We run a national weather service and want our own cloud pictures and heat measurements, day and night.
We need a series of weather satellites with solar panels, delivered ready for launch.

1. Four satellites a year.
2. Each carries two television cameras, an infrared scanner, two scanning radiometers and two wide-angle radiometers. All face the Earth throughout.
3. The scanner must sweep at least 45° to each side of straight down, and the scanning radiometers 55°.
4. The orbit is near-polar, at about 650 km. Following the Sun must not turn the cameras.
5. Supply: 700 W on average at 27 V, in sunlight and shadow.
6. We provide 23 electronics, battery and gas units, 620 kg together and 50 kg at most each. Four of them are 27 V batteries of 50 Ah. The units are up to 250 mm high, on feet of 330 x 230 mm with M6 holes at 300 x 200 mm. They need dry nitrogen at 1 bar and 0 to 40 °C.
7. Pictures go down near 200 MHz. That antenna needs a ground plane at least 1.4 m wide.
8. Launch mass: 1280 kg.
9. The launcher holds the satellite on four posts, with free space between and below them. Its flat seat is 1112 to 1170 mm across. Four 12 mm release bolts stand 571 mm from the axis, at 28° and every 90° from there.
10. The fairing leaves a free diameter of 3.2 m. Launch brings 8 g along the axis and 2 g across it.
11. Price aim: 9 million euros each, without instruments and launch.
12. The maker is a general aerospace shop with turning, milling, sheet work, tube bending, spinning, welding and bonding. Suppliers cast, forge, extrude, mould, grind, harden, cut gears, lay up composites and make circuit boards.

## Design

**What the brief loads**

The customer's units take 620 kg of the 1280, so structure, wings, wheels and instruments share 660 kg. Three loads size the structure:

- Gas at 1 bar, with a relief valve at 1.2 bar.
- 8 g along and 2 g across at launch.
- In orbit, almost nothing: hinges only have to beat friction and cable stiffness.

Cells on the hull can't supply 700 W. A cell panel gives 190 W from 1.58 m², and the hull shows the Sun 3 m² at most, or 360 W. The satellite needs wings, and a 3.2 m fairing means they fold.

**Main choices**

| Question | Chosen | Alternative, and why it loses |
|---|---|---|
| Gas for the units | One gas space | 23 sealed boxes: 23 sets of seals and no shared cooling |
| Hull shape | 1110 mm service hull on an 830 mm instrument bay | 1110 throughout: the flat instrument cover gets 2.4 times as heavy at equal stress |
| Following the Sun | One drive on top turns a yoke with both wings | A drive at each wing root: two shafts and two sets of vacuum seals |
| Pointing | Flywheels, unloaded by magnetic rods and gas jets | Jets alone: every correction uses gas |
| Unfolding | Springs and dampers | Eleven motors for hinges that each move once |

The price aim decides the first and last rows. Nitrogen also lets wheels, fans and drive use catalogue bearings and motors.

**Holding 1 bar in thin sheet**

The large barrels are 2.28 mm thick: 0.1 MPa × 555 / 2.28 = 24 MPa. The flat cover is 31.75 mm thick, because a flat plate bends under the gas where a barrel only stretches. The top is a spun head of 7.94 mm. It can rise only 100 mm, since the yoke's arms pass just above it, so it gets a 70 mm knuckle and stands on a ledge inside the top ring.

The two joints between hull sections carry two O-rings each. Their faces are cut after welding, which would otherwise pull them out of flat.

**Carrying 620 kg at 8 g**

Four braced walls cross on a ribbed deck. 21 of the units stand there between posts 380 mm apart, which leaves 348 mm for a 330 mm foot. The other two, for cameras and radiometers, stand on a shelf in the instrument bay. The deck rests on a ledge of the launcher ring, right beside the rocket's seat, so the frame's load bypasses the barrels. I estimate 75 MPa at the frame's worst weld, against 110 for welded 6061-T6.

**Power from the wings**

Eight fields give 8 × 190 = 1520 W. The wings lean 40° and turn about the hull's axis. With the Sun in the orbit plane, which is the worst case, 64% of the orbit is lit and the mean cosine is 0.83: 1520 × 0.64 × 0.83 = 810 W. Four 50 Ah batteries hold 5400 Wh, and a 35-minute shadow takes about 410.

The wing current, 1520 / 27 = 56 A, crosses a slip ring rated for 60.

**Turning the wings but not the cameras**

- **Drive:** the stepper gives 0.1 N m × 1000 × 0.65 = 65 N m at the spindle. The reducer allows 16 × 5 = 80, so the motor slips first. Seal friction should be a few N m. Two bearings 151 mm apart carry the spindle.
- **Reaction:** both wings, about 113 kg, have some 700 kg m². At 0.5° a second that is 6 N m s. A fourth flywheel inside the drive takes it up. It is of aluminium, which is enough: 0.069 kg m² × 314 rad/s = 22 N m s. In steel it would weigh 10.6 kg more.
- **Wheels:** each of the other three stores 0.2 kg m² × 314 rad/s = 63 N m s. All four have the same motor, which gives 0.07 N m/A × 2.9 A = 0.2 N m, so the wing drive must ramp up over at least 30 s.

**Folding into the fairing**

Each wing has four panels of 725 x 2180 mm. The fold axes lie 17.5 mm off the panels' middle, alternately behind and before, so the panels stack at 35 mm like a fan.

- **Folds:** two springs give 0.5 N m open and 1.8 folded.
- **Roots:** one spring gives 1.2 N m open and 2.3 stowed.
- **Tilts and boom:** the same spring gives 1.2 N m at work and up to 1.9 stowed.

These springs are wound short of their fitted turns, so they still push at the end of travel. Tapered plungers then lock the hinges without play.

At launch each wing, about 56 kg, presses with 4.4 kN on a cradle between launcher ring and mid ring. Its top leans on the yoke. Two separation nuts hold each wing, and a fifth holds the boom.

The picture antenna is a stem below an umbrella of metallised cloth, on a boom. The boom rides on the yoke, because turning wings would strike one fixed to the hull.

**Pieces, materials and processes**

At four a year, stock sections and programmed cutting win over moulds and castings.

| Pieces | Material | Process, and what it asks |
|---|---|---|
| Barrels | 5052-H32 | Laser cut flat, rolled; openings are cut before rolling |
| Cone, dome, cap | 5052-H32 | Spun; round, with generous knuckles |
| Most hull rings | 6061-T6 | Extruded section, rolled; one constant section |
| Frame, yoke | 6061-T6 | Sawn, laser cut or bent, then welded |
| Side ports, hull bosses, drive housing and its flywheel | 6061-T6 | Turned |
| Panel rails and ribs, except the solid root rail | 6063-T6 | Sawn extrusions, 1.2 mm wall or less |
| Panel skins, lattices | 5052-H32 | Laser cut, bonded |
| Flywheels except the drive's, spindle, gears | 42CrMo4 | Turned; gears hobbed, spindle's seal land hardened and ground |
| Hinge springs | Spring steel | Wound |

Bought in are the cells, bearings, motors, reducer, slip ring, seals, dampers, plungers, separation nuts, windows and lenses.

**Leads, pipes and cooling**

Wing leads take a slack turn round each root pivot, climb the yoke and go down the hollow spindle. Inside, cables and gas pipes rise in four ducts through the shelves. Two fans blow up central flues, and the gas returns along the skin and through the ducts.

**Assembly and service**

1. Weld, machine and pressure-test the hull sections.
2. Fit wheels, units and harness to the frame in the open.
3. Bolt the lower hull to the bay, lower the frame in on two pins, and close with the upper hull.
4. Fit the drive and mate its plug through the hatch.
5. Fit the instruments on their cover, then close the ports.
6. Add yoke, wings and boom. Fold them, and set the hold-down shoes to the folded wings.

Wings, boom and drive each part at a keyed plug.

**Check against the brief**

| Target | Verdict |
|---|---|
| Four a year | To be tested on the first satellite: the processes suit small numbers and need no moulds, but the rings need extrusion dies and the spun heads mandrels |
| Instruments | Fit met: all seven are in place, and all look down; how steadily the wheels hold them on the Earth is to be tested |
| Scanner 45°, radiometers 55° | Met: the mirrors swing 50° and 66°; at 45° the scanner's beam reaches 82 mm of the grille's 91 |
| Cameras undisturbed | To be tested |
| 700 W at 27 V | Not shown yet: 810 W by calculation, before battery losses, shade from hull and yoke, and the wings' half turn at noon. These must be subtracted first; if less than 700 W is left, the wings need better cells or larger panels, since cells already fill these |
| 23 units, 1 bar | Fit met: 348 mm between posts for 330 mm feet, and at least 289 mm under the frame's shelves for 250 mm units; hull to be proof-tested |
| 0 to 40 °C | Not shown: the hull's heat balance in sunlight and shadow must be worked out, then tested in vacuum. The model has no insulation, shutters or heaters yet |
| Ground plane 1.4 m | Met: 1.53 m at its narrowest; tuning to be tested |
| 1280 kg | **Missed**: estimated at 1359 kg. Before release, 79 kg must come off the shelves, deck and hull rings. That is nearly half of their 173 kg, so the stress in frame and rings must be worked out again. The model still has these parts at their full weight |
| Launcher seat and bolts | Met: seat faced from 1112 to 1170 mm across, with four 13 mm holes 571 mm from the axis, at 28° and every 90° from there |
| 3.2 m fairing | Met: about 2.8 m over the leaning whip antennas |
| 8 g and 2 g | To be tested: 75 MPa in the frame and 89 in the yoke's hoops, against 110 |
| 9 million euros | Not costed; served by the common gas space, catalogue parts, stock sections and springs |

**Weak spots still open**

- The folded wings steady the yoke but don't lock it. Their tops may sway about 22 mm at 2 g. The load that this puts on the hold-downs must be worked out before release; if they can't bear it, the yoke needs a lock to the hull.
- The dome comes near its welded yield at a proof pressure of 1.8 bar. Every hull section is therefore proof-tested full of water, the upper one with its dome on top, before it is filled with gas, so that a torn weld leaks instead of bursting; a dome that stays bulged needs thicker sheet, which adds mass.
- The folded umbrella's cloth touches the camera port just before the boom seats. Fitters must tuck it between the ribs and tie it with thread that the opening ribs tear, which is to be tried first: cloth shaken loose at launch could hold the boom, whose spring pushes there with only 1.9 N m / 3.2 m = 0.6 N. The model doesn't have this thread yet.

design.py (build123d, millimetres) builds the pieces and their assembly, and ends with product, the parts list, where each made piece names the folder of its shop programs. Its other words: bodies: what moves as one, the first standing still; joins: how the copies of a body hold; joints: a tree, each at 0 in the pose drawn; stops: copies that meet at the end of a range; loops: pins that close a linkage; couples: gears, screws, belts and cables; springs: their two ends; cables: drawn only; order: each copy with the way it comes from, and how far; show: about six seconds of the product at work; stands: false if it is held, hung or bolted down; mounted: what a wall, door or bench holds; slings: cloth or cord fast to two bodies; yearly: how many are made in a year; spec: the ratings, loads, sizes and flows of such a product; drives: what moves each axis; tools: tool points with their payload; balances: it walks, flies, swims or balances. Part 1 of 6:

FILE: design.py
"""Meteor weather satellite: two sealed hulls, a turning yoke with two folding wings, and an umbrella antenna."""

import math

from build123d import *


X, Y, Z = Vector(1, 0, 0), Vector(0, 1, 0), Vector(0, 0, 1)
CUT = Mode.SUBTRACT
ON_FLOOR = (Align.CENTER, Align.CENTER, Align.MIN)
PITCH = {3: 0.5, 4: 0.7, 5: 0.8, 6: 1.0, 8: 1.25, 10: 1.5, 16: 2.0}
CLEARANCE = {3: 3.4, 4: 4.5, 5: 5.5, 6: 6.6, 8: 9}
SCREW_HEAD = {3: (5.5, 2.5), 4: (7, 3), 5: (8.5, 4), 6: (10, 5), 8: (13, 6)}  # ISO 4762: across, key
TIGHT = 0.02  # holes are reamed so much under a dowel that is pressed in, and over one that slides
DRILL_POINT = 0.3  # height of the point of a 118 degree drill, in diameters
SEAL_CORD, SEAL_WIDTH, SEAL_DEPTH = 4, 5.4, 3.1  # face seal grooves
SHEET_BREAK, PLATE_BREAK = 0.2, 0.4  # chamfers on the open edges of thin sheet, and of plate and rings; small pieces are tumbled

# Hulls. Sections are (radius, height); a third number is a chamfer.
SKIN, HEAD_T, DOME_T = 2.28, 4.76, 7.94  # barrels and spun heads, for nitrogen at 1 bar
HULL_R, BAY_R = 555, 415
Z_RIM, Z_NECK, Z_LAUNCH, Z_MID, Z_TOP_RING = 135, 848, 1005, 1853, 2953
RIM_RING = [(380, 0), (417, 0), (417, 45), (411, 45), (411, 22), (380, 22)]
NECK_RING = [(373, 0), (373, -18), (411, -18), (411, -33), (417, -33), (417, -18), (421, -18), (421, 0)]
WAIST_T = 18
WAIST_RING = [(373, 0), (440, 0), (440, WAIST_T), (373, WAIST_T)]
LAUNCHER_FACE, DECK_LEDGE = (556, 585, 18), (516, 550, 43)  # from radius to radius, and height: the seats of the rocket and of the deck, faced on the welded hull
LAUNCHER_RING = [(550, 0), (556, 0), LAUNCHER_FACE[::2], LAUNCHER_FACE[1:], (585, 42), (556, 42), (556, 92), (550, 92), DECK_LEDGE[1:], DECK_LEDGE[::2], (DECK_LEDGE[0], 25), (550, 25)]
LOWER_MID_RING = [(540, 0), (540, -10), (550, -15), (550, -112), (556, -112), (556, -18), (590, -18), (590, 0)]
UPPER_MID_RING = [(540, 0), (590, 0), (590, 18), (556, 18), (556, 202), (550, 202), (550, 15), (540, 10)]
TOP_BORE, DOME_LEDGE = 550, (530, 6)  # the dome stands inside the top ring, on a ledge: its radius and height
TOP_RING = [(DOME_LEDGE[0], 0), (556, 0), (556, 66), (564, 66), (564, 74), (556, 74), (556, 82), (TOP_BORE, 82, 1), (TOP_BORE, DOME_LEDGE[1]), DOME_LEDGE]
FLANGE_T = 18
Z_BAY, Z_CONE, Z_DECK, Z_LEDGE = Z_RIM + 45, Z_NECK + WAIST_T + HEAD_T, Z_LAUNCH + 42, Z_LAUNCH + DECK_LEDGE[2]
Z_LOWER, Z_UPPER, Z_DOME = Z_LAUNCH + 92, Z_MID + 202, Z_TOP_RING + DOME_LEDGE[1]
BAY_H, LOWER_H, UPPER_H = Z_NECK - 33 - Z_BAY, Z_MID - 112 - Z_LOWER, Z_TOP_RING - Z_UPPER
RIM_BOLTS, NECK_BOLTS, MID_BOLTS, DECK_BOLTS = (403, 24, 7.5), (384, 36, 5), (574, 48, 3.75), (527, 12, 15)  # radius, count, first azimuth
RELEASE_D, RELEASE_HOLES = 13, (571, 4, 28)  # launcher release points, between the rim antennas and the large ports, so that nothing hangs under them
RIM_SEAL, NECK_SEALS, MID_SEALS = 389, (398, 412), (547, 558)
NECK_DOWELS, MID_DOWELS, DECK_DOWELS, RIM_DOWEL = (10, 170), (7.5, 172.5), (0, 170), 0  # azimuths of a round and a diamond pin; the halves go together one way only
CONE = [(402, 0), (442, 0), (HULL_R - HEAD_T, 110), (HULL_R - HEAD_T, Z_LAUNCH - Z_CONE)]
KNUCKLE_R = 30
DOME_H, DOME_RISE, DOME_KNUCKLE, DOME_PLAY = 168, 100, 70, 1  # the knuckle lies behind the top ring, and the crown passes under the yoke's arms
DOME_R = TOP_BORE - DOME_PLAY - DOME_T
DOME = [(190.2, 0), (215, 0), (DOME_R, DOME_RISE), (DOME_R, DOME_H)]
BAND_T, BAND_H, BAND_ARC, Z_BAND = 0.91, 125, 140, 685
CONNECTOR_D, CONNECTOR_Z, CONNECTOR_AT = 50, 1700, (193, 209, 231, 247)
CONNECTOR_SEAT, CONNECTOR_BOLTS, CONNECTOR_SEAL, CONNECTOR_FLANGE = 12, (27, 4, 45), 17, 6
CONNECTOR_BORE, CONNECTOR_TAIL, REAR_CONNECTOR_AT = 24, 18, 90  # the tail ends inside its boss, which shields it from the deck
BOSS_D, BOSS_Z, BOSS_AT = 80, 2860, (45, 85)
DOUBLER_T, DOUBLER_H, DOUBLER_FROM, DOUBLER_ARC = 6.35, 210, 32, 66  # behind each pair of M16 lifting bosses, up to the top ring
EARTHING_AT, EARTHING_Z, EARTHING_H = 237, 2757, 26  # a dark boss beside a lifting boss, for the earthing strap on the ground
HATCH_AT, HATCH_Z, HATCH_FACE, HATCH_T = 135, 2830, 612, 9.53  # hand hole at the wing drive's plug
GUARD_D, GUARD_BEND, GUARD_R, GUARD_AT = 9.525, 24, 605, [(216, 2260), (238, 2260), (227, 2100)]  # a rail above the bright band: azimuth and height of its corners
GUARD_PAD = (24, 4.76)  # its feet stand in pads that spread a knock over the skin
UNION_D, UNION_SEAT, UNION_THREAD, UNION_REACH, UNION_SEAL = 25, 6, 16, 14, 12  # gas fittings screw in on an O-ring
JET_R, JET_AT = 500, (-160, -140, -90, -45, -5, 45, 90, 135)
YAW_JETS = {-140: 1, 45: 1, -45: -1, 135: -1}  # azimuth and sense: two couples that blow along the tangent
YAW_SEAT, YAW_FLANGE, YAW_PILOT, YAW_BOLTS = 12, (52, 6), 16, (20, (65, 180, 295))  # uneven screws, tapped on the welded hull, aim each of them
JET_TAIL = 34
CONE_SLOPE = math.degrees(math.atan2(CONE[2][1], CONE[2][0] - CONE[1][0]))
JET_Z = (JET_R - CONE[1][0]) * math.tan(math.radians(CONE_SLOPE))

# Instrument bay
BAY_SEAM = 90
PORT_WALL, PORT_FLANGE, PORT_LIP = 5, 14, 20
LARGE_PORT, MEDIUM_PORT, SMALL_PORT = (140, 517, 8), (80, 470, 6), (60, 450, 8)  # tube radius, radius of the face, screws
SIDE_PORTS = [(LARGE_PORT, 0, 630), (LARGE_PORT, 180, 630), (MEDIUM_PORT, 180, 355), (SMALL_PORT, 264, 335)]  # port, azimuth, height
FILL_AT, FILL_Z, FILL_INLET = -8, 355, (335, 45)
COVER_T, COVER_FLANGE, COVER_PILOT, LID_T = 31.75, 19.05, RIM_RING[0][0] - 0.5, 19.05  # the cover's thick middle stands in the rim ring
Z_COVER = Z_RIM - COVER_FLANGE
Z_PLATFORM = Z_COVER + COVER_T
RELIEF_AT, COVER_CONNECTOR_AT = (170, 310), (-60, -340)
CAMERA_PORT_AT, PORT_KNUCKLE = (-55, 150), 12
CAMERA_PORT = [(120, 0), (143, 0), (143, 48), (212, 48), (212, 111)]
CAMERA_GLASS, GLASS_BED = (256, 16), 2  # both windows lie inside, where the gas presses them on their seats
CAMERA_SPACING, CAMERA_TILT, LENS_HOLE, LENS_REACH = 136, 20, 270, 97
CAMERA_FEET = [(84, y) for y in (-105, -35, 35, 105)]
POT_AT, POT_D, POT_WALL, POT_H, POT_FLOOR_T = (81, -190), 273.05, 4.2, 65, 9.53
POT_WINDOW, POT_HOLE, POT_GLASS = (165, 190, 40), 250, (240, 10)
POT_SEAT, POT_BED_R = (POT_GLASS[0] + 2 * GLASS_BED + 0.2, 3.5), 110  # a recess, milled in the welded pot, centres the window's rubber
GRILLE_T, GRILLE_LAP, GRILLE_BAR, GRILLE_PANES, GRILLE_PITCH = 0.91, 6, 3, (5, 2), (29, 93)
SCANNER_T, SCANNER_SPAN, SCANNER_GAP, SCANNER_DROP, SCANNER_EAR = 3.04, 280, 128, 52, 80
SCANNER_AXIS, SCANNER_CELL = SCANNER_T + SCANNER_DROP, SCANNER_GAP / 2 + 14
SCANNER_TOP = SCANNER_AXIS + 25
OBJECTIVE_X, OBJECTIVE_FEET = 9, [(0, -9), (0, 9)]  # 46 from a flake of 1.2: a field of 1.5 degrees, 16 km on the ground
WIDE_AT, WIDE_BOLTS, WIDE_SEAL, WIDE_H = [(-235, -128), (-310, 20)], (54, 4), 36, 68
MAGNETOMETER_AT, MAGNETOMETER_BOLTS = (-312, 160), (26, 2)
HORN_AT, HORN_DROOP, STALK_D, STALK_BORE, STALK_L, HORN_Z, HORN_LEAD = (-133, 47), 25, 31.75, 14, 65, 25, 27
HORN, HORN_RECESS = [(0, 0), (19, 0), (19, 8), (84, 50), (84, 55, 1), (0, 55)], (96, 6)
INSULATOR_H, STUD, STUD_L = 20, 10, 14  # each radiator screws on the live stud of its insulator
BEACON_BORE, BEACON_SEAL = 44, 49
BAY_LEGS, LEG_D, LEG_WALL = [(290, -130), (230, 250), (-150, -310), (-290, 200)], 25.4, 3.2
BAY_SHELF_R, Z_BAY_SHELF, BAY_STATION = 374, 585, 175

# Scanning radiometers, from the port's face outward. A lens 24 from a flake of 2 gives a field of 5 degrees.
RADIOMETER_BASE_T, DRUM_H, DRUM_FLANGE = 9.53, 46, 7
LENS_R, LENS_T = 20, 8
DRUM = [(64, 0, 0.5), (100, 0), (100, DRUM_FLANGE, 0.5), (70, DRUM_FLANGE), (70, DRUM_H, 1), (LENS_R, DRUM_H), (LENS_R, DRUM_H - LENS_T), (64, DRUM_H - LENS_T)]
CELL_D, CELL_SEAT, CELL_H = 22, 5, 25  # bolometer and chopper motor
CHOPPER_AT, CHOPPER_R, CHOPPER_T = 25, 34, 1.9
WINDOW_D, WINDOW_H, POST_R, POST_AT, END_PLATE_T, POST_TUBE = 76, 69, 54, (120, 180, 240), 3.04, (11.112, 2.4)
GUARD_RING, GUARD_SPOKES = (112, 10), 3  # radius and width of the ring round each head
MIRROR_D, MIRROR_L, MIRROR_GAP = 38.1, 37, 4
MOTOR_D, MOTOR_L, MOTOR_BOLTS, MOTOR_SHAFT, MOTOR_PILOT = 37, 48, (14, 2), 6, 12.4
FEED_D, FEED_AT, LEAD_HOLE, DRUM_LEAD_AT = 14, (-38, 0), 8, 150

# Inner frame: four braced walls that cross, so that each unit stands between four posts. 8 g along it and 2 g across bring 75 MPa to welds that yield at 110
DECK_R, DECK_RIM, DECK_T, SHELF_R, SHELF_T = 537, 514, 19.05, 500, 9.53  # the rim's underside is faced on the welded frame
DECK_RIB_H, DECK_RIB_T = 110, 12.7  # one under each wall, halved where they cross
DECK_RIB = [(470, 0), (470, -28), (210, -DECK_RIB_H)]  # half its outline
Z_SHELVES = [Z_DECK + DECK_T, 1365, 1665, 2105, 2405, 2705]  # top faces
POST_AT_XY, OUTER_POST, POST_W, POST_WALL, POST_PLAY, SHELF_EAR = 190, 465, 31.75, 3.2, 0.4, 64
POST_L = Z_SHELVES[-1] + 15 - Z_SHELVES[0]
STRUT_W, STRUT_WALL, WHEEL_BAY = 19.05, 1.6, 2
INNER_RUN, OUTER_RUN = 2 * POST_AT_XY - POST_W, OUTER_POST - POST_AT_XY - POST_W
STRUTS = {"Frame strut": (INNER_RUN, 37), "Long frame strut": (INNER_RUN, 48.5), "Side strut": (OUTER_RUN, 46.5), "Long side strut": (OUTER_RUN, 58)}  # run and slope in degrees, from corner to corner of a bay
STATION_R, FOOT, FOOT_T, FOOT_HOLES = 335, (330, 230), 6, (300, 200)
DUCT_R, DUCT_D, CENTRE_HOLE = 400, 150, 298
FLUE_R, FLUE_T, FLUE_ARC, LOWER_FLUE_H, UPPER_FLUE_H = CENTRE_HOLE / 2 - 0.1, 0.91, 359.5, 325, 615  # each fan blows up its own flue
JUNCTION, JUNCTION_FEET, JUNCTION_R = (64, 26, 60), [(-42, 0), (42, 0)], 485
WHEEL_PLATE, WHEEL_PLATE_T, Z_WHEELS = (348, 430.3), 9.53, (Z_SHELVES[WHEEL_BAY] + Z_SHELVES[WHEEL_BAY + 1] - SHELF_T) / 2  # it fills its bay between two posts
PLUG_X, PLUG_Y, PLUG_Z = 160, 20, (35, 80, 125)  # sockets on both sides of a unit: bus, signals, service
BOARD, BOARD_T, BOARD_HOLES, BOARD_SPACING = (110, 170), 2, (100, 160), 124
MOTOR_PLUGS, SUPPLY_PLUG, SIGNAL_PLUG = [(x, -74) for x in (-33, -11, 11, 33)], (-30, 74), (18, 74)
TRAY_T, STANDOFF_H, HOOD = 2.28, 10, (270, 70, 1.52)
BRIDGE_Y, HEAT_BAR, HEAT_BAR_T, FILLER_L = -48, (224, 25), 6.35, 100  # the bridges' heat goes through vias, filler and bar into the shelf: 10 K/W a chip, 90 C at a wheel's rated torque
HEAT_BAR_SCREWS = [(x, BRIDGE_Y) for x in (-90, 0, 90)]

# Flywheels, from the joint of the two shells
WHEEL_BOLTS, WHEEL_DOWELS, WHEEL_FLANGE = (156, 4), (45, 225), 8
STATOR_R, GAP_R, STATOR_Z, STATOR_H = 50, 27, 46, 16
WHEEL_SEAT, WAVE_H, WHEEL_LEAD = 83.5, 1, 35.7
WHEEL_SHELL = [(142, 0, 1), (165, 0), (165, WHEEL_FLANGE, 1), (147, WHEEL_FLANGE), (147, 38), (57, 51), (57, 74, 1), (30, 74), (30, 90, 1), (19, 90), (19, WHEEL_SEAT),
               (23.51, WHEEL_SEAT), (23.51, 68, 0.5), (40, 68), (40, STATOR_Z + STATOR_H), (STATOR_R + 0.03, STATOR_Z + STATOR_H), (STATOR_R + 0.03, STATOR_Z, 0.5), (142, 34)]
FLYWHEEL = [(15, -8, 0.5), (100, -8), (106, -30), (137, -30, 1), (137, 30, 1), (106, 30), (100, 8), (15, 8, 0.5)]
WHEEL_SHAFT = [(0, -WHEEL_SEAT), (10.006, -WHEEL_SEAT, 0.5), (10.006, 14 - WHEEL_SEAT), (12.98, 14 - WHEEL_SEAT, 0.5), (12.98, -STATOR_Z), (18, -STATOR_Z, 0.5), (18, -8), (15.025, -8), (15.025, 9),
               (14.8, 10), (14.8, STATOR_Z, 0.5), (12.98, STATOR_Z), (12.98, WHEEL_SEAT - WAVE_H - 14, 0.5), (10.006, WHEEL_SEAT - WAVE_H - 14), (10.006, WHEEL_SEAT - WAVE_H, 0.5), (0, WHEEL_SEAT - WAVE_H)]

# Wing drive, from the turret's top face
Z_DRIVE, TURRET_BOLTS, TURRET_SEAL = 3312, (205, 12), 193
TURRET = [(185, -228), (190, -228, 1), (190, -16), (215, -16), (215, 0, 1), (185, 0, 1)]
HOUSING_R, HOUSING_WALL, HOUSING_SCREWS, Z_HOUSING, Z_HOUSING_SCREWS = 178.5, 4.5, (8, 22.5), -3, -9  # the deck's wall sits on the lid's spigot, so both bearings are in line
HOUSING_BORE = HOUSING_R - HOUSING_WALL
DRIVE_LID = [(47.485, -15, 0.5), (HOUSING_BORE - 0.07, -15, 1), (HOUSING_BORE - 0.07, Z_HOUSING), (184.85, Z_HOUSING, 1), (184.85, 0), (215, 0), (215, 18, 1), (65, 18), (65, 40, 1),
             (37, 40, 0.5), (37, 37), (42.5, 37), (42.5, 10, 0.5), (47.485, 10)]
LID_TOP, Z_SEALS, Z_TOP_BEARING = 18, (27, 16), -8  # two seals, with vacuum grease between them
Z_DRIVE_DECK, LOWER_PILLAR, DRIVE_DECK_T, SHIM_T, NUT_H = -140, 180, 12, 0.5, 14  # the shim sets the end play
DRIVE_DECK = [(36.5, -22), (54, -22, 1), (54, -DRIVE_DECK_T), (HOUSING_R, -DRIVE_DECK_T, 1), (HOUSING_R, Z_HOUSING - Z_DRIVE_DECK, 0.5), (HOUSING_BORE, Z_HOUSING - Z_DRIVE_DECK, 0.5),
              (HOUSING_BORE, 0), (39.985, 0, 0.5), (39.985, -18 - SHIM_T), (36.5, -18 - SHIM_T)]
Z_LOW_BEARING, Z_SPINDLE_END, Z_CAP = Z_DRIVE_DECK - 18, -184, 75
SEAL_LAND = (34, 15, 40)  # radius, and from where to where it is hardened and ground
UPPER_SEAT, LOWER_SEAT = (30.009, -7.5, 10), (25.007, -155, -36)  # the bearings' seats, ground with it
SPINDLE_BORE, SPINDLE_OUTLET, SPINDLE_BOLTS, SPINDLE_FLANGE, SPINDLE_THREAD = 28, (20, 50.5), (48, 6), 60, 28
SPINDLE = [(0, Z_SPINDLE_END), (24.99, Z_SPINDLE_END, 1.2), (24.99, Z_SPINDLE_END + SPINDLE_THREAD), LOWER_SEAT[:2],  # the bearing slides over the thread
           LOWER_SEAT[::2], (27.45, LOWER_SEAT[2], 0.5), (27.45, UPPER_SEAT[1]), (*UPPER_SEAT[:2], 0.5), UPPER_SEAT[::2], (32.5, UPPER_SEAT[2]), SEAL_LAND[:2], (SEAL_LAND[0], 61),
           (SPINDLE_FLANGE, 61, 1), (SPINDLE_FLANGE, Z_CAP, 1), (34.8, Z_CAP), (34.8, Z_CAP + 2.5, 0.5), (0, Z_CAP + 2.5)]
MODULE, GEAR_TEETH, PINION_TEETH, BACKLASH = 2, 100, 20, 0.2
GEAR_CENTRES, Z_GEAR, GEAR_FACE, GEAR_HUB = MODULE * (GEAR_TEETH + PINION_TEETH) / 2, -38, 22, 30
KEY, KEY_DEPTH, KEY_Z = (16, 10, 24), 6, -22.5
GEAR_TIP, PINION_TIP, PINION_HUB, KEYWAY_TO = MODULE * (GEAR_TEETH / 2 + 1), MODULE * (PINION_TEETH / 2 + 1), 12, 27.5 - KEY_DEPTH + KEY[1] + 0.3
GEAR_BLANK = [(27.5, 0, 0.5), (GEAR_TIP, 0), (GEAR_TIP, GEAR_FACE), (35.5, GEAR_FACE), (35.5, GEAR_HUB, 0.5), (27.5, GEAR_HUB, 0.5)]
PINION_BLANK = [(8.01, 0, 0.5), (15, 0, 0.5), (15, PINION_HUB), (PINION_TIP, PINION_HUB), (PINION_TIP, PINION_HUB + GEAR_FACE), (8.01, PINION_HUB + GEAR_FACE, 0.5)]
REDUCER_RATIO, REDUCER_H, REDUCER_BOLTS, STEPPER_BOLTS = 200, 99, 80, 47.14  # NEMA 23 face
MOTOR_WAY, REDUCER_SPIGOT, SIGHT_AT = 88, 4, 56  # the reducer's spigot sits in the bored way, and sets the gears' centres; a hole in the wall looks along their mesh
POT_BOLTS, DECK_LEAD, GEAR_HOLES, PILLAR_STUD = (60, 2), 18, (24, 68, 8), 12
# The slip ring's rotor screws on the spindle's end and closes its bore with an O-ring. The case rides on the rotor, and only a springy strip keeps it from turning
SLIP_RING_REACH, SLIP_RING_CUP, SLIP_RING_SEAL, SLIP_RING_CASE = 20, 10, 19, (40, -7, -51)  # the case's radius, top and foot
STRIP, STRIP_T, STRIP_AT, STRIP_PILLAR, STRIP_STUD = (80, 10), 0.46, -50, 50, 8
Z_STRIP = Z_DRIVE_DECK - DRIVE_DECK_T - STRIP_PILLAR - Z_SPINDLE_END

# Yoke
CAP_T, CAP_H, CAP_KNUCKLE = 3.04, 229, 40
CAP = [(35, 0), (258, 0), (350, CAP_H)]
CAP_PLATE_R, CAP_PLATE_T = 222, 12.7  # carries the cap on the spindle
Z_CAP_TOP = Z_DRIVE + Z_CAP + CAP_PLATE_T
YOKE_RING, YOKE_PLATE_T = (255, 365), 9.53
Z_YOKE = Z_CAP_TOP - CAP_H - YOKE_PLATE_T
ARM_D, ARM_WALL, ARM_X, ARM_Y, ARM_BEND = 31.75, 3.2, 660, 130, 80
Z_FORK, FORK_T, POST_X = 2485, 9.53, 680
ARM = [(225, 0, Z_YOKE - ARM_D / 2), (ARM_X, 0, Z_YOKE - ARM_D / 2), (ARM_X, 0, Z_FORK - 8)]
HOOP_Y, HOOP_WALL, STAY_WALL = 605, 1.6, 3.2  # the stays carry the folded wings' tops at launch
UPPER_HOOP, LOWER_HOOP = (19.05, 2985, 370, 100), (14.287, 2530, 240, 60)  # tube, height, corner x, bend radius
ROD_D, BRACE_X, STAY_BEND = 12.7, (200, 303), 40
STAY_R = math.hypot(BRACE_X[1], HOOP_Y)
STAY = [(STAY_R, 0, UPPER_HOOP[1] + UPPER_HOOP[0] / 2), (STAY_R, 0, 3110), (420, 0, Z_YOKE - ROD_D / 2), (300, 0, Z_YOKE - ROD_D / 2)]
GUSSET, GUSSET_T, Z_WING_PLUG = (72, 110), 4.76, 2900

# Sprung pivots of wing roots, wing tilts and boom, from the block's face
PIN_D, PIN_PLAY, BUSH_D, BUSH_L, BUSH_FLANGE = 25, 0.05, 30, 25, 2
HUB_D, HUB_WALL, HUB_GAP, HUB_END, HUB_FLOOR, CROSS_PIN_Z = 57.15, 3.2, 0.3, 80.5, 55, 68
COIL_R, COIL_WIRE, COIL_TURNS, COIL_PITCH, COIL_HOOK, COIL_LEG, COIL_Z, COIL_PRELOAD = 20.5, 3.2, 12, 3.4, 7, 11, 8, 100  # wound so many degrees short: fitting and stowing both wind it tighter
LEG_R, LEG_ANGLE, LEG_HOLE = math.hypot(COIL_R, COIL_HOOK), math.degrees(math.atan2(COIL_HOOK, COIL_R)), 3.5
STOP_PLATE_R, STOP_PLATE_T, STOP_PLATE_GAP, STOP_R, STOP_PIN = 55, 4.76, 1, 44, 8
LATCH_SEAT, LATCH_SHANK, LATCH_TRAVEL = 8, 8.05, 6
LATCH_HOLE, FOLD_LATCH_HOLE = 4.4, 4.8  # a plunger's nose tapers at 6 degrees, and wedges in the mouth of its hole without play
CATCH_R, CATCH_AT = 38, 140  # a second plunger, which nothing draws back, ends the swing of a wing's tilt and of the boom
DAMPER_BOLTS, DAMPER_FLANGE = (31.5, 2), 4
BLOCK_W, BLOCK_HALF, BLOCK_TOP, TILT_OFFSET, Z_PIVOT = 80, 50, 150, 45, 1930
TILT, TILT_SWING, ROOT_SWING, ROOT_STOP_AT = 40, 130, 90, 40
LATCH_AT = {TILT_SWING: 180, ROOT_SWING: 140}  # from the middle of the slot, so that the plunger rides on the block all the way
HUB_PLATE_T, HUB_PLATE_BOLTS = 9.53, (-125, -90, 90, 125)
Z_POST = Z_PIVOT + BLOCK_TOP + HUB_END
WING_POST_L = Z_FORK + 20 - Z_POST

# Panels: x along the span, y up the panel, z toward its back
PANEL_W, PANEL_H, PANEL_GAP = 725, 2180, 40
ROOT_X = POST_X + BLOCK_W / 2 + HUB_END + HUB_PLATE_T
DEPTH, RAIL_W, RIB_WALL = 25.4, 19.05, 1.2  # depth and wall
SPINE_W, RIB_W, LIGHT_RIB, LIGHT_WALL, SNUBBER_WALL = 38.1, 31.75, (9.525, 19.05), 0.9, 1.6
PANEL_SKIN, LATTICE_T, CELL_T = 0.61, 0.91, 0.8
INNER_W, INNER_H = PANEL_W - 2 * RAIL_W, PANEL_H - 2 * RAIL_W
RIB_L = (INNER_W - SPINE_W) / 2
RIBS_AT, LIGHT_RIBS_AT = (416, -416), (730, 0, -730)
VEE_Y, VEE_ANGLE = -770, 30
VEE_DROP = VEE_Y + INNER_H / 2
VEE_L, VEE_FOOT = VEE_DROP / math.cos(math.radians(VEE_ANGLE)), SPINE_W / 2 + VEE_DROP * math.tan(math.radians(VEE_ANGLE))
LIGHTENING_D, SPINE_PITCH, RIB_PITCH, CORNER = 17, 30, 26, 32
CELL_GRID, CELL_JOINT, CELL_LEADS = (6, 20), 7, {1: (320, 520), -1: (-320, 710)}
CELL_HOLE = 10
AXIS_Z = 17.5  # fold axes lie this far off the middle plane
SNUBBERS_AT = [(x, y) for y, reach in ((1, 180), (-1, 200)) for x in (-reach, reach)]
RAIL_STUD, RAIL_STUDS_AT = (12.7, 22), (-66, 66)  # one on the tip, and two on the root panel's top, which stand wider apart to pass the hold-down
EDGE_STRAP = [(4, 500), (26, 320), (56, 320), (38, 500)]  # on the second panel's back, from its inner edge
HINGES_AT = (1000, 416, -416, -1000)
LEAF_T, LEAF_BEND, INNER_LEAF, OUTER_LEAF, LEAF_EDGE, LEAF_KNUCKLE, FOLD_LATCH_R = 3.04, 3.04, 66, 74, 16.5, 15, 11.5
HINGE_PIN_D, HINGE_EYE, ARBOR = 8, 8.1, (15.3, 59.4)  # the eyes are cut in line once the panel is welded
FOLD_COIL_R, FOLD_WIRE, FOLD_TURNS, FOLD_PITCH, FOLD_PRELOAD = 10, 2.2, 19, 2.35, 75  # wound so many degrees short, so that it presses the open fold on its stop
FOLD_COIL_L, FOLD_LEG = FOLD_TURNS * FOLD_PITCH, PANEL_GAP / 2 - 0.2
SHELF_PLATE_T, WHIP_D, WHIP_HOLE, THIN_WALL = 3.42, 9.525, 9.6, 1.2
VEE_ANTENNA, CROWN_ANTENNA = (830, 20, (80, 260), 110, 50), (500, 30, (22, 112, 202, 292), 90, 24)  # rod, lean, azimuths, base height, base radius
WHIP_SEAT, WHIP_ROOT, VEE_AT, CROWN_AT = 16, 6, -382, 326
MOUNT_H, MOUNT_SOCKET = 30, (17, 10)  # the insulator under each base, and where its coaxial socket ends
TIP_D, TIP_OFF, TIP_BEND, TIP_STANDOFFS = 14.287, 370, 60, (630, -180)
TIP_ROD = [(0, -870, 0), (TIP_OFF, -870, 0), (TIP_OFF, 1290, 0)]

# Launch hold-downs, for 8 g along the hull and 2 g across it. The folded wing stands with its 4 kN on a cradle between launcher ring and mid ring,
# and leans at its top on a rest of the yoke. Two separation nuts draw the cones of its outer panel home; the wings then hold the yoke too. They stand out from the back of the hull
# Each nut sits on a shoe that is set to the folded wing, 3 each way by wide holes and a shim, and then dowelled. A plate on each end rail butts on the next panel's,
# and the shoe's thrust screw presses that stack toward the cone with 750 N, against the 490 N of 2 g
STOW_X, STOW_Y, Z_STOW = POST_X + TILT_OFFSET, ROOT_X - POST_X + PANEL_W / 2, (Z_PIVOT - PANEL_H / 2, Z_PIVOT + PANEL_H / 2)  # root panel's middle plane and middle line; foot and top
STOW_T, STOW_PLAY, CRADLE_T, REST_T, STACK_L, STACK_T, SHOE_SHIM_T = 7.94, 0.05, 15.88, 9.53, 100, 6.35, 3.04
CONE_OFF, CONE_THREAD, CONE_TAIL, CONE_FLANGE, CONE_NOSE = 24, 16, 24, 4, (11, 5.5, 8)  # from the panel's edge; the nose's two radii and height
NUT_SIDE, NUT_FOOT, NUT_L, NUT_SCREWS = 18, 8, 44, (54, 74)  # a separation nut: from its axis to its foot's face; its screws lie so far behind its cup
CUP_X, TOE_OFF = STOW_X + 6 * AXIS_Z - STOW_T / 2 - CONE_FLANGE - STOW_PLAY, STACK_T + STOW_PLAY
Y_SHOE, Z_REST, Z_TOES = STOW_Y - NUT_SIDE - CRADLE_T, UPPER_HOOP[1] + UPPER_HOOP[0] / 2, (Z_STOW[0] - TOE_OFF, Z_STOW[1] + TOE_OFF)
Y_CRADLE = Y_SHOE - SHOE_SHIM_T - CRADLE_T
TOE, HORN_X, SHOE_DEPTH, SHOE_ROOM = (-9, 83), (-41, -23), 52, 8  # a shoe's x runs from the root panel's middle plane, its y from its toe away from the wing
SHOE = [(HORN_X[0], -14), (HORN_X[1], -14), (HORN_X[1], 6), (-19, 6), (TOE[0], 0), (TOE[1], 0), (87, 3), (87, SHOE_DEPTH), (-13, SHOE_DEPTH), (HORN_X[0], 24)]
SHOE_SCREWS, SHOE_DOWELS, SHOE_FLOAT, WIDE_WASHER = [(0, 32), (65, 32)], [(21, 42), (44, 42)], 15, (8.4, 24, 2)
THRUST_D, THRUST_THREAD, THRUST_Y = 10, (2, 30), -STOW_PLAY - STACK_T / 2
CRADLE = [(344, Z_DECK), (390, Z_DECK), (390, 1020), (690, 765), (812, 778), (812, Z_TOES[0] - SHOE_ROOM), (700, Z_TOES[0] - SHOE_ROOM), (700, 858),
          (386, Z_MID - FLANGE_T), (344, Z_MID - FLANGE_T), (344, 1815), (638, 885), (386, 1110), (344, 1110)]
CRADLE_STAY = [(519, 205), (546, 205), (624, Y_CRADLE), (592, Y_CRADLE)]
REST_HORN = 26  # the rest lies on the upper hoop, and its two horns reach round the rear arm; it is welded to both
REST, REST_WINDOW = [(ARM_X - REST_HORN, ARM_Y), (ARM_X + REST_HORN, ARM_Y), (700, 440), (700, 490), (430, 530), (415, 516)], [(635, 235), (659, 420), (520, 422)]
FINGER = [(560, Z_REST + REST_T), (700, Z_REST + REST_T), (700, Z_TOES[1] + SHOE_ROOM), (812, Z_TOES[1] + SHOE_ROOM), (812, 3082), (690, 3092), (560, 3020)]

# Boom and umbrella
BOOM_AT, BOOM_R, Z_BOOM, BOOM_ANGLE, BOOM_STOW = -99.5, 700, 3075, 55, 57  # stowed, the boom lies along the hull, and a separation nut on the bay's rim holds its knee
BOOM_LEG_AT, BOOM_LEG_D, BOOM_LEG_FROM, BOOM_LEG_L = 2900, 25.4, 8, 90
BOOM_D, BOOM_WALL, BOOM_L, BOOM_BEND, MAST_L = 28.575, 3.2, 2990, 120, 370
SOCKET_END, SOCKET_DEPTH, SOCKET_HALF, SOCKET_PIN_DEPTH, BOOM_LEAD = 115, 52, 22, 72, (LEAD_HOLE, 205)
BRACKET_T, BOOM_PLUG_R = 9.53, 360
RIB_COUNT, RIB_PHASE, UMBRELLA_R, RIB_T, RIB_DEPTH, RIB_FOLD = 8, 152, 850, 7.94, 14, 75
RIB_PIVOT, LUG, STRETCHER_L, STRETCHER_T, RIVET_D, RIVET_HOLE = 50, (35, 60), 200, 3.04, 4, 4.2  # above the cloth
STAR_T, STAR_CORE, FORK_W, SLOT_W, RUNNER_T = 16, 34, 16.2, 8.2, 12.7
Z_RUNNER = LUG[1] + math.sqrt(STRETCHER_L ** 2 - LUG[0] ** 2)
FOLDED_LUG = Vector(LUG[0], 0, LUG[1]).rotate(Axis.Y, RIB_FOLD)
RUNNER_TRAVEL = round(Z_RUNNER - FOLDED_LUG.Z - math.sqrt(STRETCHER_L ** 2 - FOLDED_LUG.X ** 2))
SLEEVE_D, SLEEVE_WALL, COLLAR_L, SLEEVE_ABOVE, SLEEVE_BELOW = 34.925, 3, 12, 34, Z_RUNNER - STAR_T / 2 - RUNNER_TRAVEL
RUNNER_SPRING = (44, 4, 21, 360)  # outside, wire, coils, free length: 230 N open, 400 N folded, guided by the runner's sleeve
RUNNER_SPRING_L = Z_RUNNER - RUNNER_T / 2 - STAR_T / 2
LINK_GRIP, RUNNER_LATCH_Z = 11.3, 20
# A pin through sleeve and mast holds the folded runner. Drawing it takes 240 N, so a pyrotechnic puller does it; it stands as fired
PULLER_PIN, PULLER_GUIDE, MAST_LATCH_HOLE, PULLER_TIP, PULLER_THREAD, PULLER_REACH = 5, 5.1, 5.2, BOOM_D / 2 + 0.5, 10, 12
PULLER_BOSS_D, PULLER_BOSS_FROM, PULLER_SEAT = 19.05, 14, 40  # from the mast's axis
DASHPOT_R, DASHPOT_AT, DASHPOT_L = 28.5, 112.5, 142  # takes the runner spring's 27 J in about 6 s
CLOTH_T, SCALLOP, STEM_D, STEM_L, STEM_GAP, CHOKE_Z, CHOKE_BORE = 0.5, 14, 12.7, 360, 12, -195, 20
CHOKE_L, CHOKE_FLOOR = 90, 14
PLUG_END, FEED_HOLE = (-44, 14), (4.5, 6.9)  # the plug insulates the stem; the feeder passes beside its pin
STEM_DEPTH, FEED_DEPTH = -STEM_GAP - PLUG_END[0], PLUG_END[1] + STEM_GAP + 1


# Shared sketches and features

def way(azimuth):
    return X.rotate(Axis.Z, azimuth)


def ring_of(radius, count, start=0.0):
    return [way(start + 360 * k / count) * radius for k in range(count)]


def frame(origin, z_dir, x_dir=None):
    return Plane(origin=origin, x_dir=x_dir, z_dir=z_dir).location


def broken(points):
    """The outline with its chamfers cut."""
    out = []
    for before, here, after in zip([points[-1], *points], points, [*points[1:], points[0]]):
        corner = Vector(here[:2])
        out += [corner + (Vector(p[:2]) - corner).normalized() * here[2] for p in (before, after)] if len(here) > 2 else [corner]
    return [(p.X, p.Y) for p in out]


def section_of(points, plane=Plane.XZ):
    with BuildSketch(plane) as sketch:
        with BuildLine():
            Polyline(*broken(points), close=True)
        make_face()
    return sketch.sketch


def spun_wall(mandrel, thickness, knuckle):
    """The section of a spun shell, outside its mandrel."""
    with BuildSketch(Plane.XZ) as sketch:
        with BuildLine():
            FilletPolyline(*mandrel, radius=knuckle)
            normals = [(Vector(b) - Vector(a)).normalized().cross(Z) for a, b in zip(mandrel, mandrel[1:])]
            outside = [Vector(p) + (a + b) * thickness / (1 + a.dot(b)) for p, a, b in zip(mandrel, [normals[0], *normals], [*normals, normals[-1]])]
            FilletPolyline(*outside, radius=[knuckle + math.copysign(thickness, a.cross(b).Z) for a, b in zip(normals, normals[1:])])
            Line(mandrel[0], outside[0])
            Line(mandrel[-1], outside[-1])
        make_face()
    return sketch.sketch


def tube_section(d, wall=0.0, plane=Plane.XY):
    with BuildSketch(plane) as sketch:
        Circle(d / 2)
        if wall:
            Circle(d / 2 - wall, mode=CUT)
    return sketch.sketch


def box_section(w, h, wall=0.0):
    with BuildSketch() as sketch:
        Rectangle(w, h)
        if wall:
            Rectangle(w - 2 * wall, h - 2 * wall, mode=CUT)
    return sketch.sketch


def channel_outline(w):
    """A panel rib, open toward +y."""
    a, b = w / 2, DEPTH / 2
    return [(-a, -b), (a, -b), (a, b), (a - RIB_WALL, b), (a - RIB_WALL, RIB_WALL - b), (RIB_WALL - a, RIB_WALL - b), (RIB_WALL - a, b), (-a, b)]


def holes(d, spots, depth, into=-Z):
    with Locations(*(frame(spot, into) for spot in spots)):
        Cylinder(d / 2, depth, align=ON_FLOOR, mode=CUT)


def pointed_hole(d, spot, depth, into=-Z):
    """A blind hole that ends in the drill's point."""
    holes(d, [spot], depth, into)
    with Locations(frame(Vector(spot) + into * depth, into)):
        Cone(d / 2, 0, DRILL_POINT * d, align=ON_FLOOR, mode=CUT)


def blind_threads(d, spots, depth, into=-Z):
    holes(d, spots, depth, into)
    holes(round(d - PITCH[d] + 0.01, 1), spots, depth + 3 * PITCH[d], into)


def seal_groove(radius, z=0.0):
    """In a face at the height z."""
    revolve(section_of([(radius + a * SEAL_WIDTH / 2, z + b * SEAL_DEPTH) for a, b in ((-1, -1), (1, -1), (1, 1), (-1, 1))]), Axis.Z, mode=CUT)


def raised(spots, z):
    return [Vector(spot) + Z * z for spot in spots]


def turned(points):
    with BuildPart() as part:
        revolve(section_of(points), Axis.Z)
    return part.part


def bar(sketch, length, mitres=None):
    """Stock sawn to length along z from 0. The mitres lean its ends about y."""
    with BuildPart() as part:
        extrude(sketch, length, dir=Z)
        if mitres:
            extrude(sketch, 2 * length, both=True)
            for z, angle, keep in ((0, mitres[0], Keep.TOP), (length, mitres[1], Keep.BOTTOM)):
                split(bisect_by=Plane(origin=Z * z, z_dir=Z.rotate(Axis.Y, -angle)), keep=keep)
    return part.part


def bent_tube(corners, radius, d, wall):
    with BuildPart() as part:
        with BuildLine() as path:
            FilletPolyline(*corners, radius=radius)
        sweep(tube_section(d, wall, Plane(origin=corners[0], z_dir=Vector(corners[1]) - Vector(corners[0]))), path.wire())
    return part.part


def cut_plate(outline, thickness, rounds=(), corner=0.0):
    """A flat piece on z = 0; rounds are its holes, (d, x, y)."""
    with BuildPart() as part:
        with BuildSketch() as sketch:
            add(section_of(outline, Plane.XY))
            if corner:
                fillet(sketch.vertices(), corner)
            for d, x, y in rounds:
                with Locations((x, y)):
                    Circle(d / 2, mode=CUT)
        extrude(amount=thickness, dir=Z)
    return part.part


def nozzle_outline(d, radius, wall, count=36):
    """(Angle, height) round the hole through which a tube of d passes a barrel."""
    turns = [2 * math.pi * k / count for k in range(count)]
    return [(math.asin((d / 2 + 0.2) * math.cos(t) / (radius - wall)), (d / 2 + 0.2) * math.sin(t)) for t in turns]


def nozzle_holes(nozzles, radius, wall=SKIN):
    return [[(math.radians(azimuth) + a, z + h) for a, h in nozzle_outline(d, radius, wall, 360)] for d, azimuth, z in nozzles]


def barrel(radius, height, arc, nozzles=(), wall=SKIN):
    """Rolled sheet, from azimuth 0; nozzles are (d, azimuth, height), cut square to the sheet."""
    with BuildPart() as part:
        revolve(section_of([(radius - wall, 0), (radius, 0), (radius, height), (radius - wall, height)]), Axis.Z, arc)
        for d, azimuth, z in nozzles:
            for reach in (0.85 * radius, 1.05 * radius):
                with BuildSketch(Plane(origin=way(azimuth) * reach + Z * z, x_dir=way(azimuth + 90), z_dir=way(azimuth))):
                    with BuildLine():
                        Spline(*((reach * math.tan(a), h) for a, h in nozzle_outline(d, radius, wall)), periodic=True)
                    make_face()
            loft(ruled=True, mode=CUT)
    return part.part


def gear_outline(teeth):
    """Involute teeth, 20 degrees, the first on +x."""
    pitch_r, pressure = MODULE * teeth / 2, math.radians(20)
    base, root, tip = pitch_r * math.cos(pressure), pitch_r - 1.25 * MODULE, pitch_r + MODULE
    involute = lambda r: math.tan(a := math.acos(min(1, base / r))) - a
    half = lambda r: math.degrees((math.pi * MODULE - BACKLASH) / (4 * pitch_r) + involute(pitch_r) - involute(r))
    start, edges = max(base, root + 0.7), []
    foot = half(start) + math.degrees(0.2 / root)
    for k in range(teeth):
        at = lambda r, angle: way(360 * k / teeth + angle) * r
        flank = lambda side: Edge.make_three_point_arc(*(at(r, side * half(r)) for r in (start, (start + tip) / 2, tip)))
        edges += [Edge.make_line(at(root, -foot), at(start, -half(start))), flank(-1), Edge.make_line(at(tip, -half(tip)), at(tip, half(tip))),
                  flank(1), Edge.make_line(at(start, half(start)), at(root, foot)), Edge.make_line(at(root, foot), at(root, 360 / teeth - foot))]
    return Wire(edges)


# Hulls

BAY_NOZZLES = [*((2 * port[0], at - BAY_SEAM, z - Z_BAY) for port, at, z in SIDE_PORTS), (UNION_D, FILL_AT - BAY_SEAM, FILL_Z - Z_BAY)]
LOWER_NOZZLES = [(CONNECTOR_D, at - 180, CONNECTOR_Z - Z_LOWER) for at in CONNECTOR_AT]
UPPER_NOZZLES = [(BOSS_D, at, BOSS_Z - Z_UPPER) for at in BOSS_AT]
LOWER_REAR_NOZZLES = [(CONNECTOR_D, REAR_CONNECTOR_AT, CONNECTOR_Z - Z_LOWER)]
UPPER_REAR_NOZZLES = [*UPPER_NOZZLES, (2 * MEDIUM_PORT[0], HATCH_AT, HATCH_Z - Z_UPPER)]
DOUBLER_NOZZLES = [(BOSS_D, at - DOUBLER_FROM, BOSS_Z - Z_TOP_RING + DOUBLER_H) for at in BOSS_AT]
JET_SEATS = [(way(at) * JET_R + Z * JET_Z, way(at).rotate(Axis((0, 0, 0), way(at + 90)), 90 - CONE_SLOPE)) for at in JET_AT]


def make_bay_barrel():
    return barrel(BAY_R, BAY_H, 360, BAY_NOZZLES)


def make_lower_front_barrel():
    return barrel(HULL_R, LOWER_H, 180, LOWER_NOZZLES)


def make_lower_rear_barrel():
    return barrel(HULL_R, LOWER_H, 180, LOWER_REAR_NOZZLES)


def make_upper_barrel():
    return barrel(HULL_R, UPPER_H, 180, UPPER_NOZZLES)


def make_upper_rear_barrel():
    return barrel(HULL_R, UPPER_H, 180, UPPER_REAR_NOZZLES)


def make_lifting_doubler():
    return barrel(HULL_R - SKIN, DOUBLER_H, DOUBLER_ARC, DOUBLER_NOZZLES, DOUBLER_T)


def make_hatch_lid():
    with BuildPart() as part:
        extrude(tube_section(2 * (MEDIUM_PORT[0] + PORT_LIP)), HATCH_T)
        holes(CLEARANCE[6], port_bolts(MEDIUM_PORT), HATCH_T, Z)
    return part.part


GUARD = [tuple(way(at) * radius + Z * z) for radius, (at, z) in ((HULL_R + 0.5, GUARD_AT[0]), *((GUARD_R, corner) for corner in GUARD_AT), (HULL_R + 0.5, GUARD_AT[-1]))]


def make_rail_pad():
    with BuildPart() as part:
        with BuildSketch():
            Circle(GUARD_PAD[0] / 2)
            Circle(GUARD_D / 2 + 0.04, mode=CUT)
        extrude(amount=GUARD_PAD[1])
    return part.part


def make_guard_rail():
    return bent_tube(GUARD, GUARD_BEND, GUARD_D, THIN_WALL)


def make_neck_band():
    with BuildPart() as part:
        revolve(section_of([(BAY_R, 0), (BAY_R + BAND_T, 0), (BAY_R + BAND_T, BAND_H), (BAY_R, BAND_H)]), Axis.Z, BAND_ARC)
    return part.part

def make_rim_ring():
    with BuildPart() as part:
        revolve(section_of(RIM_RING), Axis.Z)
        seal_groove(RIM_SEAL)
        blind_threads(6, ring_of(*RIM_BOLTS), 14, Z)
        holes(6 - TIGHT, [way(RIM_DOWEL) * RIM_BOLTS[0]], 10, Z)
        for at in HORN_AT:
            holes(LEAD_HOLE, [way(at) * 420 + Z * HORN_LEAD], 14, -way(at))
    return part.part


def hull_flange(outline, toward, bolts, bolt_hole, dowels, seals=()):
    """One side of a bolted hull joint, with its face on z = 0."""
    with BuildPart() as part:
        revolve(section_of(outline), Axis.Z)
        for radius in seals:
            seal_groove(radius)
        holes(bolt_hole, ring_of(*bolts), 30, toward)
        holes(10 + TIGHT * toward.Z, [way(at) * bolts[0] for at in dowels], 30, toward)
    return part.part


def make_neck_ring():
    return hull_flange(NECK_RING, -Z, NECK_BOLTS, 8, NECK_DOWELS, NECK_SEALS)


def make_waist_ring():
    return hull_flange(WAIST_RING, Z, NECK_BOLTS, CLEARANCE[8], NECK_DOWELS)


def make_lower_mid_ring():
    return hull_flange(LOWER_MID_RING, -Z, MID_BOLTS, 8, MID_DOWELS, MID_SEALS)


def make_upper_mid_ring():
    return hull_flange(UPPER_MID_RING, Z, MID_BOLTS, CLEARANCE[8], MID_DOWELS)


def make_launcher_ring():
    with BuildPart() as part:
        revolve(section_of(LAUNCHER_RING), Axis.Z)
        holes(8, ring_of(*DECK_BOLTS), 50, Z)
        holes(10 - TIGHT, [way(at) * DECK_BOLTS[0] for at in DECK_DOWELS], 50, Z)
        holes(RELEASE_D, ring_of(*RELEASE_HOLES), 50, Z)
    return part.part


def make_top_ring():
    return turned(TOP_RING)


def make_transition_cone():
    with BuildPart() as part:
        revolve(spun_wall(CONE, HEAD_T, KNUCKLE_R), Axis.Z)
        for spot, outward in JET_SEATS:
            holes(UNION_D, [spot - outward * 3], 12, outward)
    return part.part


def make_top_dome():
    with BuildPart() as part:
        revolve(spun_wall(DOME, DOME_T, DOME_KNUCKLE), Axis.Z)
    return part.part


def make_lifting_boss():
    with BuildPart() as part:
        revolve(section_of([(0, -28), (BOSS_D / 2, -28, 1), (BOSS_D / 2, 0), (46, 0), (46, 5, 1), (26, 5), (22, 11), (0, 11)]), Axis.Z)
        blind_threads(16, [Z * 11], 26)
    return part.part


def make_earthing_boss():
    with BuildPart() as part:
        revolve(section_of([(0, 0), (36, 0), (36, 8, 1), (16, 12), (12, EARTHING_H, 1), (0, EARTHING_H)]), Axis.Z)
        blind_threads(8, [Z * EARTHING_H], 14)
    return part.part


def make_connector_boss():
    with BuildPart() as part:
        revolve(section_of([(CONNECTOR_BORE / 2, -10), (CONNECTOR_D / 2, -10, 6), (CONNECTOR_D / 2, 0), (33, 0), (33, CONNECTOR_SEAT, 0.5), (CONNECTOR_BORE / 2, CONNECTOR_SEAT, 0.5)]), Axis.Z)
        blind_threads(4, raised(ring_of(*CONNECTOR_BOLTS), CONNECTOR_SEAT), 7.5)
    return part.part


def make_hull_connector():
    with BuildPart() as part:
        revolve(section_of([(0, -CONNECTOR_TAIL), (11.8, -CONNECTOR_TAIL, 1), (11.8, 0), (33, 0), (33, CONNECTOR_FLANGE), (22, CONNECTOR_FLANGE), (22, 22, 2), (16, 22), (16, 10), (0, 10)]), Axis.Z)
        seal_groove(CONNECTOR_SEAL)
        holes(CLEARANCE[4], ring_of(*CONNECTOR_BOLTS), CONNECTOR_FLANGE, Z)
    return part.part


def make_union_boss():
    with BuildPart() as part:
        revolve(section_of([(0, -10), (UNION_D / 2 - 0.05, -10, 1), (UNION_D / 2 - 0.05, 0), (21, 0), (21, UNION_SEAT, 0.5), (0, UNION_SEAT)]), Axis.Z)
        holes(UNION_THREAD, [Z * UNION_SEAT], 20)
    return part.part


YAW_SCREWS = [way(at) * YAW_BOLTS[0] for at in YAW_BOLTS[1]]


def make_jet_boss():
    bore, r = YAW_PILOT / 2 + 0.05, YAW_FLANGE[0] / 2
    with BuildPart() as part:
        revolve(section_of([(bore, -10), (UNION_D / 2 - 0.05, -10, 1), (UNION_D / 2 - 0.05, 0), (r, 0), (r, YAW_SEAT, 0.5), (bore, YAW_SEAT, 0.5)]), Axis.Z)
        blind_threads(4, raised(YAW_SCREWS, YAW_SEAT), 7.5)
    return part.part


def gas_fitting(tail, head):
    """A thread, a sealing hexagon, and the head's section above it."""
    r = UNION_THREAD / 2
    with BuildPart() as part:
        revolve(section_of([(0, -tail), (6.5, -tail), (6.5, -UNION_REACH), (r, -UNION_REACH, 1), (r, 0), *head]), Axis.Z)
        with BuildSketch():
            RegularPolygon(18, 6, major_radius=False)
        extrude(amount=6)
        seal_groove(UNION_SEAL)
    return part.part


def make_gas_jet():
    return gas_fitting(JET_TAIL, [(10, 8), (17, 24), (15, 24), (3, 8), (0, 8)])


def make_yaw_jet():
    """Its nozzle blows along x."""
    (d, t), tail = YAW_FLANGE, JET_TAIL + YAW_SEAT - UNION_SEAT
    with BuildPart() as part:
        revolve(section_of([(0, -tail), (6.5, -tail), (6.5, -UNION_REACH), (YAW_PILOT / 2, -UNION_REACH, 1), (YAW_PILOT / 2, 0), (d / 2, 0), (d / 2, t, 0.5), (10, t), (10, 26, 2), (0, 26)]), Axis.Z)
        seal_groove(UNION_SEAL)
        holes(CLEARANCE[4], YAW_SCREWS, t, Z)
        with Locations(frame(Z * 17, X)):
            add(turned([(0, 0), (4, 0), (4, 12), (8, 28), (7, 28), (1.5, 13), (0, 13)]))
    return part.part


def make_relief_valve():
    return gas_fitting(20, [(11, 6), (11, 24), (15, 24), (15, 32, 2), (0, 32)])


def make_antenna_feedthrough():
    return gas_fitting(20, [(14, 6), (14, INSULATOR_H, 1), (STUD / 2, INSULATOR_H), (STUD / 2, INSULATOR_H + STUD_L, 0.7), (0, INSULATOR_H + STUD_L)])


def make_pipe_union():
    return gas_fitting(20, [(8, 6), (8, 22, 2), (0, 22)])


def make_fill_valve():
    with BuildPart() as part:
        add(gas_fitting(20, [(12, 6), (12, 24), (0, 24)]))
        with Locations(frame((0, 0, 44), X)):
            Cylinder(28, 130)
            Cylinder(10, 170)
    return part.part


# Instrument bay

def port_bolts(port):
    return ring_of(port[0] + 11, port[2], 180 / port[2])


def port_section(port):
    radius, face, _ = port
    length = math.ceil(face - math.sqrt((BAY_R - SKIN) ** 2 - radius ** 2) + 4)
    return [(radius - PORT_WALL, -length), (radius, -length, 1), (radius, -PORT_FLANGE), (radius + PORT_LIP, -PORT_FLANGE), (radius + PORT_LIP, 0, 0.5), (radius - PORT_WALL, 0, 0.5)]


def port_boss(port):
    with BuildPart() as part:
        revolve(section_of(port_section(port)), Axis.Z)
        seal_groove(port[0] + 1)
        holes(6, port_bolts(port), PORT_FLANGE)
    return part.part


def make_large_port():
    return port_boss(LARGE_PORT)


def make_medium_port():
    return port_boss(MEDIUM_PORT)


def make_small_port():
    return port_boss(SMALL_PORT)


def make_port_lid():
    with BuildPart() as part:
        extrude(tube_section(2 * (LARGE_PORT[0] + PORT_LIP)), LID_T)
        holes(2 * (MEDIUM_PORT[0] - PORT_WALL), [(0, 0)], LID_T, Z)
        holes(CLEARANCE[6], port_bolts(LARGE_PORT), LID_T, Z)
        seal_groove(MEDIUM_PORT[0] + 1, LID_T)
        blind_threads(6, raised(port_bolts(MEDIUM_PORT), LID_T), 10)
    return part.part


def make_beacon_housing():
    with BuildPart() as part:
        revolve(section_of([(BEACON_BORE, 0, 0.5), (SMALL_PORT[0] + PORT_LIP, 0), (SMALL_PORT[0] + PORT_LIP, 8, 1), (58, 8), (58, 70, 4), (BEACON_BORE, 70, 1)]), Axis.Z)
        holes(CLEARANCE[6], port_bolts(SMALL_PORT), 8, Z)
    return part.part


def make_beacon_antenna():
    """Goes in from inside: the gas presses its flange on the seal."""
    with BuildPart() as part:
        revolve(section_of([(0, -20), (8, -20), (8, -8), (54, -8, 1), (54, 0), (BEACON_BORE - 0.1, 0), (BEACON_BORE - 0.1, 60), (30, 65), (0, 67)]), Axis.Z)
        seal_groove(BEACON_SEAL)
    return part.part


def make_earth_sensor():
    with BuildPart() as part:
        revolve(section_of([(0, -30), (30, -30), (30, 0), (100, 0), (100, 9), (60, 9), (60, 40), (40, 48), (40, 130), (46, 130), (46, 190), (72, 285), (68, 285), (42, 190), (0, 190)]), Axis.Z)
        with Locations((0, 0, 92)):
            Sphere(56)
        with Locations(frame((0, 0, 92), X)):
            Cylinder(38, 170)
        holes(CLEARANCE[6], port_bolts(MEDIUM_PORT), 9, Z)
        holes(34, [(-62, 0, 110)], 200, Z)
    return part.part


def make_sight_tube():
    return turned([(0, 0), (16.95, 0), (16.95, 185, 1), (13, 185), (13, 170), (0, 170)])


CAMERAS = [Pos(*CAMERA_PORT_AT) * Rot(0, 0, turn) * Pos(CAMERA_SPACING / 2, 0) for turn in (0, 180)]
SCANNER_FEET = [(x, y * SCANNER_SPAN / 2) for x in (-12, 12) for y in (-1, 1)]
